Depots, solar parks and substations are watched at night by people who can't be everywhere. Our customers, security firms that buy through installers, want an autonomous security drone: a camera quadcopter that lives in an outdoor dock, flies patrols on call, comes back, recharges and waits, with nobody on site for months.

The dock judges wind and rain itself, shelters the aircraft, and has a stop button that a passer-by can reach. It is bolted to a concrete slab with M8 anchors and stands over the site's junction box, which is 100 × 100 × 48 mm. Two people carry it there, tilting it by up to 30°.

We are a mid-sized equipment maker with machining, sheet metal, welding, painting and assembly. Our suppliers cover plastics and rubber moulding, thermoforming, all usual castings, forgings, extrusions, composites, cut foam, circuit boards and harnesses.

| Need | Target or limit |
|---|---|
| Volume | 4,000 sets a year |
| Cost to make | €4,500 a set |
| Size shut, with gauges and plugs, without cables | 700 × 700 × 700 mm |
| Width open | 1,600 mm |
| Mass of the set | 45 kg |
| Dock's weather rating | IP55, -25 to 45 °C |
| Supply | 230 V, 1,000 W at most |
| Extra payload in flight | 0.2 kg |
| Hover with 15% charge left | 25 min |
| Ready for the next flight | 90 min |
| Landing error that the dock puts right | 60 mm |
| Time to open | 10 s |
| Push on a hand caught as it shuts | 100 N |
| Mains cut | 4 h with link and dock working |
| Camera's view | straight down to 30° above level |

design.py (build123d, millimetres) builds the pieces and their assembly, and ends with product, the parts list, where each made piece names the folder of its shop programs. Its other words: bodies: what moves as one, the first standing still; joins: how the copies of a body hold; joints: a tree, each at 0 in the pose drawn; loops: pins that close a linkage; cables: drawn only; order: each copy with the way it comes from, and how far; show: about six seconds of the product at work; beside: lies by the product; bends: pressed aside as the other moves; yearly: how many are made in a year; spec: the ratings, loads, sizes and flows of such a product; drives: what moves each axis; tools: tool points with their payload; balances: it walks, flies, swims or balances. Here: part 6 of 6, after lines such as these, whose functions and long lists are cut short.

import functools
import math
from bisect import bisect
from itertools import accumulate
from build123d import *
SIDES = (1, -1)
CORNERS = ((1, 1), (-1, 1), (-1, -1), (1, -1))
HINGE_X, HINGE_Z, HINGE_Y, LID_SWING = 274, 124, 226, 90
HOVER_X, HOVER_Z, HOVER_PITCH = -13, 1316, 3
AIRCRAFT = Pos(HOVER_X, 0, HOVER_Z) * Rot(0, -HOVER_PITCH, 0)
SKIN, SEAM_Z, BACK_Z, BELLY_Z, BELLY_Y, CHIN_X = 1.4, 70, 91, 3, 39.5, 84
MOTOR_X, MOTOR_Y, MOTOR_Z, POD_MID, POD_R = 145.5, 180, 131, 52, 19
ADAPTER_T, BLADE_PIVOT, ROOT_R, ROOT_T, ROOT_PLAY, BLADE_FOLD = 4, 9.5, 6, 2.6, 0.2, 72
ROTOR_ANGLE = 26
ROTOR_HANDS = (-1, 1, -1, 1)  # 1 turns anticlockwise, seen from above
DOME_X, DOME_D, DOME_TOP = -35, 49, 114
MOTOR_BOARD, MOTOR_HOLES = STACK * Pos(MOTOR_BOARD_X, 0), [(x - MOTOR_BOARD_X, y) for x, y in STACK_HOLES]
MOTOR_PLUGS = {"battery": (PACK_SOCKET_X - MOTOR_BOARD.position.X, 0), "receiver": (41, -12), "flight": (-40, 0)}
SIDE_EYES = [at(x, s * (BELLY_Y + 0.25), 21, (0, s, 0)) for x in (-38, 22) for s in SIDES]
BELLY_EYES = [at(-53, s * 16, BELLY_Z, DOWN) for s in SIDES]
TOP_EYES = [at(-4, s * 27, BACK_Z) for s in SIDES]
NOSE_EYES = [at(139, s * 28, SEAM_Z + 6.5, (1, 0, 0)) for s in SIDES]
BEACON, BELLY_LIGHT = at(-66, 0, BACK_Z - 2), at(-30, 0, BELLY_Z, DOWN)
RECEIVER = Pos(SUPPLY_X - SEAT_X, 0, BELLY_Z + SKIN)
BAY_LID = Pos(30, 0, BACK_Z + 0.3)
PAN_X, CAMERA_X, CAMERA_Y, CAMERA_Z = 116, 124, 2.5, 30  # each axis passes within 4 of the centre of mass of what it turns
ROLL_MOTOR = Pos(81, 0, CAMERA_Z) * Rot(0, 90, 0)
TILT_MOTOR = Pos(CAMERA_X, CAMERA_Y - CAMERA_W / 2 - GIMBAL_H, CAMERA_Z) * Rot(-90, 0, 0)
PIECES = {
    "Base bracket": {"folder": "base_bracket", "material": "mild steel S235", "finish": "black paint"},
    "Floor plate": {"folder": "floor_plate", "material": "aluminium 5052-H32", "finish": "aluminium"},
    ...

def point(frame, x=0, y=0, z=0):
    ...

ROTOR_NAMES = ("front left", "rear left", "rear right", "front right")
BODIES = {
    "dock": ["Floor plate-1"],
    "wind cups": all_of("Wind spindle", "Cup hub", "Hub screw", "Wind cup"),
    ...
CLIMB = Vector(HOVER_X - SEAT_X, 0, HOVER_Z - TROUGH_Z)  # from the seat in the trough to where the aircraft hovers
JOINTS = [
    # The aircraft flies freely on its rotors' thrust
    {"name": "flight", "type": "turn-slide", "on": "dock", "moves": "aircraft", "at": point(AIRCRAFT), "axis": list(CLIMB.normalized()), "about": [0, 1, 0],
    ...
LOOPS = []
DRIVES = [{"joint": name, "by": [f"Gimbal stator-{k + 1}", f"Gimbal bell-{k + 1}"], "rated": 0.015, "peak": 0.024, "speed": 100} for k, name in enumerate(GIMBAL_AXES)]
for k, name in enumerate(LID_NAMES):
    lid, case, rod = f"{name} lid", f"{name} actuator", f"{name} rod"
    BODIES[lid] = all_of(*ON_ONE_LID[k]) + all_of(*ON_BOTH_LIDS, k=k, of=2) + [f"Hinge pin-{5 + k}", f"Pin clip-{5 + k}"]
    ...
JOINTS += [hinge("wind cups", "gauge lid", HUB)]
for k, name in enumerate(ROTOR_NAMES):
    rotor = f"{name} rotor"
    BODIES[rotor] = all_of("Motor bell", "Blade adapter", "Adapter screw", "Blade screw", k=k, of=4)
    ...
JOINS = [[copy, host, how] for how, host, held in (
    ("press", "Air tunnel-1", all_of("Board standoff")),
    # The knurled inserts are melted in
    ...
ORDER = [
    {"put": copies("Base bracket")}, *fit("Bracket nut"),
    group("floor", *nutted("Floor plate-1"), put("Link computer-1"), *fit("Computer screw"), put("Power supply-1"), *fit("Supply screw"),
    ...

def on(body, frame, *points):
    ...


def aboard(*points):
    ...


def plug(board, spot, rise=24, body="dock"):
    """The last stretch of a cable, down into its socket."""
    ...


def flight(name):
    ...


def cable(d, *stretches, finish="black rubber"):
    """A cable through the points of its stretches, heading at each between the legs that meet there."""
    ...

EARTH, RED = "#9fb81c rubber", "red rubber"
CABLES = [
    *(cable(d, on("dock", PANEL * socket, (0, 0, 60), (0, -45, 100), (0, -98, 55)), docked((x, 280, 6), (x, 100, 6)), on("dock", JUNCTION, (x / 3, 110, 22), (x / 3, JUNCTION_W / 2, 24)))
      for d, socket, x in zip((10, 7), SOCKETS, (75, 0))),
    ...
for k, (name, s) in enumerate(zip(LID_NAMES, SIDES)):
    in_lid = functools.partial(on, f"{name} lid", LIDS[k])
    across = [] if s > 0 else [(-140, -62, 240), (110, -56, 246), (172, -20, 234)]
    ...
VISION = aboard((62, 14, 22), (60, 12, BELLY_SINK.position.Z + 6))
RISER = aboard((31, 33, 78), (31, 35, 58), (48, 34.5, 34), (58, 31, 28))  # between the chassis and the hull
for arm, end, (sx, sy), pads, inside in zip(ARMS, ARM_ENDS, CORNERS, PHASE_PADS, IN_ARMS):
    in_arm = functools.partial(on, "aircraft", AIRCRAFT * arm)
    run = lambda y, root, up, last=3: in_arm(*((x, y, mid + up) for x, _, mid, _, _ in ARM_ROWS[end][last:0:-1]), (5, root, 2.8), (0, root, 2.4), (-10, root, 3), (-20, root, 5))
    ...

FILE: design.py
DOWN_THE_PAN = (aboard((56, 0, 84), (106, 0, 83.5), (PAN_X - 2, 0, 83.2), (PAN_X, 0, 79.5), (PAN_X, 0, 73))
                + on("gimbal pan", AIRCRAFT, (PAN_X, 0, 66.5), (PAN_X - 4, 0, 63.8), (92, 9, 61), (80, 12.5, 52), (75.5, 8, 42), (74.5, 2, 32)))
THROUGH_THE_ROLL = (on("gimbal pan", AIRCRAFT * ROLL_MOTOR, (0, 0, -3), (0, 0, 4))
                    + on("gimbal roll", AIRCRAFT, (93, 0, CAMERA_Z), (95, -1, 35), (94, -6, 42.5), (98, -26, 42.8), (112, -35, 42.5), (121, -38, 33)))
CABLES += [
    cable(3, on("aircraft", AIRCRAFT * RECEIVER, (0, -28, 2.6)), aboard((14, -33.5, 12), (16, -34.5, 30), (24, -35, 64), (38, -32, 80), (48, -21, 80)),
          plug(AIRCRAFT * MOTOR_BOARD, MOTOR_PLUGS["receiver"], 7, "aircraft"), finish=RED),
    cable(1, plug(AIRCRAFT * MOTOR_BOARD, MOTOR_PLUGS["flight"], 7, "aircraft")[::-1], aboard((-40, 0, 74), (-39, 0, 82)), flight("motors")),
    cable(1, on("aircraft", AIRCRAFT, (-48, 12.5, 80), (-42, 17, 83)), flight("fan")),
    cable(1.1, aboard((DOME_X, 0, DOME_TOP - SKIN - 18), (-31, -8, 88)), flight("antenna")),
    cable(1.2, flight("vision")[::-1], RISER, VISION),
    cable(1.8, flight("pan")[::-1], DOWN_THE_PAN[:5]),
    cable(1.8, flight("roll")[::-1], DOWN_THE_PAN, THROUGH_THE_ROLL[:2]),
    cable(1.8, flight("tilt")[::-1], DOWN_THE_PAN, THROUGH_THE_ROLL, on("gimbal roll", AIRCRAFT * TILT_MOTOR, (0, 0, -3), (0, 0, 2))),
    cable(1.2, VISION[::-1], aboard((67, 6, 40), (67, 4, 70), (80, 2, 81)), DOWN_THE_PAN[1:], THROUGH_THE_ROLL,
          on("gimbal roll", AIRCRAFT * TILT_MOTOR, (0, 0, -3), (0, 0, 4)), on("gimbal tilt", AIRCRAFT * TILT_MOTOR, (0, 0, 20))),
    *(cable(0.6, on("aircraft", AIRCRAFT * eye, (0, 0, -5), (0, 0, -7)), aboard(*[(eye.position.X + 1, sy * 31, 12)] * (eye in SIDE_EYES), *((eye.position.X + x, sy * 26, 11) for x in (8, 12)), (38, sy * 27, 11), (44, sy * 28, 11), (57, sy * 24, 14)), VISION)
      for eye in (*SIDE_EYES, *BELLY_EYES, BELLY_LIGHT) for sy in [math.copysign(1, eye.position.Y)]),
    *(cable(0.6, on("aircraft", AIRCRAFT * eye, (0, 0, -5), (0, 0, -6.4)), aboard(*via, (24, 28, 83)), RISER, VISION)
      for eye, via in zip((*TOP_EYES, *NOSE_EYES, BEACON), ([], [], [(124, 31, 75), (90, 24, 78), (50, 24, 83)], [(124, -31, 75), (90, -24, 78), (62, -4, 81), (46, 10, 83)], [(-58, 16, 81), (-20, 26, 82)]))),
]

PARK = [math.degrees(math.atan2(-sy * MOTOR_Y, -sx * MOTOR_X)) - 90 - ROTOR_ANGLE for sx, sy in CORNERS]


def spin(turns, parked=False):
    return {f"{name} rotor": 360 * turns * hand + parked * park for name, hand, park in zip(ROTOR_NAMES, ROTOR_HANDS, PARK)}


SHOW = [
    {"move": {**spin(4), "gimbal tilt": -70, "gimbal pan": 25, "gimbal roll": 15, "wind cups": 240}, "seconds": 1.2, "steady": True},
    {"move": {**spin(8), "flight.slide": -CLIMB.length / 2, "flight.turn": HOVER_PITCH, "gimbal tilt": 0, "gimbal pan": 0, "gimbal roll": 0, "wind cups": 480}, "seconds": 1.2, "steady": True},
    {"move": {**spin(12, True), "flight.slide": -CLIMB.length, "wind cups": 720}, "seconds": 1.4, "steady": True},
    {"move": {f"{name} blade {n}": s * BLADE_FOLD for name in ROTOR_NAMES for n, s in enumerate(SIDES, 1)}, "seconds": 0.5},
    {"move": {"camera lid": LID_SWING, "gauge lid": 70, "wind cups": 960}, "seconds": 1.6},
    {"move": {"gauge lid": LID_SWING, "wind cups": 1080}, "seconds": 0.6},
]

product = {
    "name": "Security drone (camera quadcopter) with outdoor dock",
    "yearly": 4000,
    "pieces": PIECES,
    "bodies": BODIES,
    "joins": JOINS,
    "joints": JOINTS,
    "loops": LOOPS,
    "drives": DRIVES,
    "bends": [[f"Rod flap-{k}", copy] for k in (1, 2) for copy in (f"Actuator rod-{k}", f"Drive lug-{k}", f"Hinge pin-{4 + k}")],
    "tools": [{"on": "Bay lid-1", "at": point(AIRCRAFT * BAY_LID), "payload_kg": 0.2}],
    "balances": True,  # the aircraft only; the dock is bolted down
    "beside": ["Junction box-1"],  # it belongs to the site and is fixed to the slab
    "cables": CABLES,
    "order": ORDER,
    "show": SHOW,
    "spec": {"grams": 34000 + 1410, "volts": 230, "watts": 1000, "ip": 55, "use": "outdoor", "celsius": [-25, 45], "hot": {"Heater-1": 70}},
}
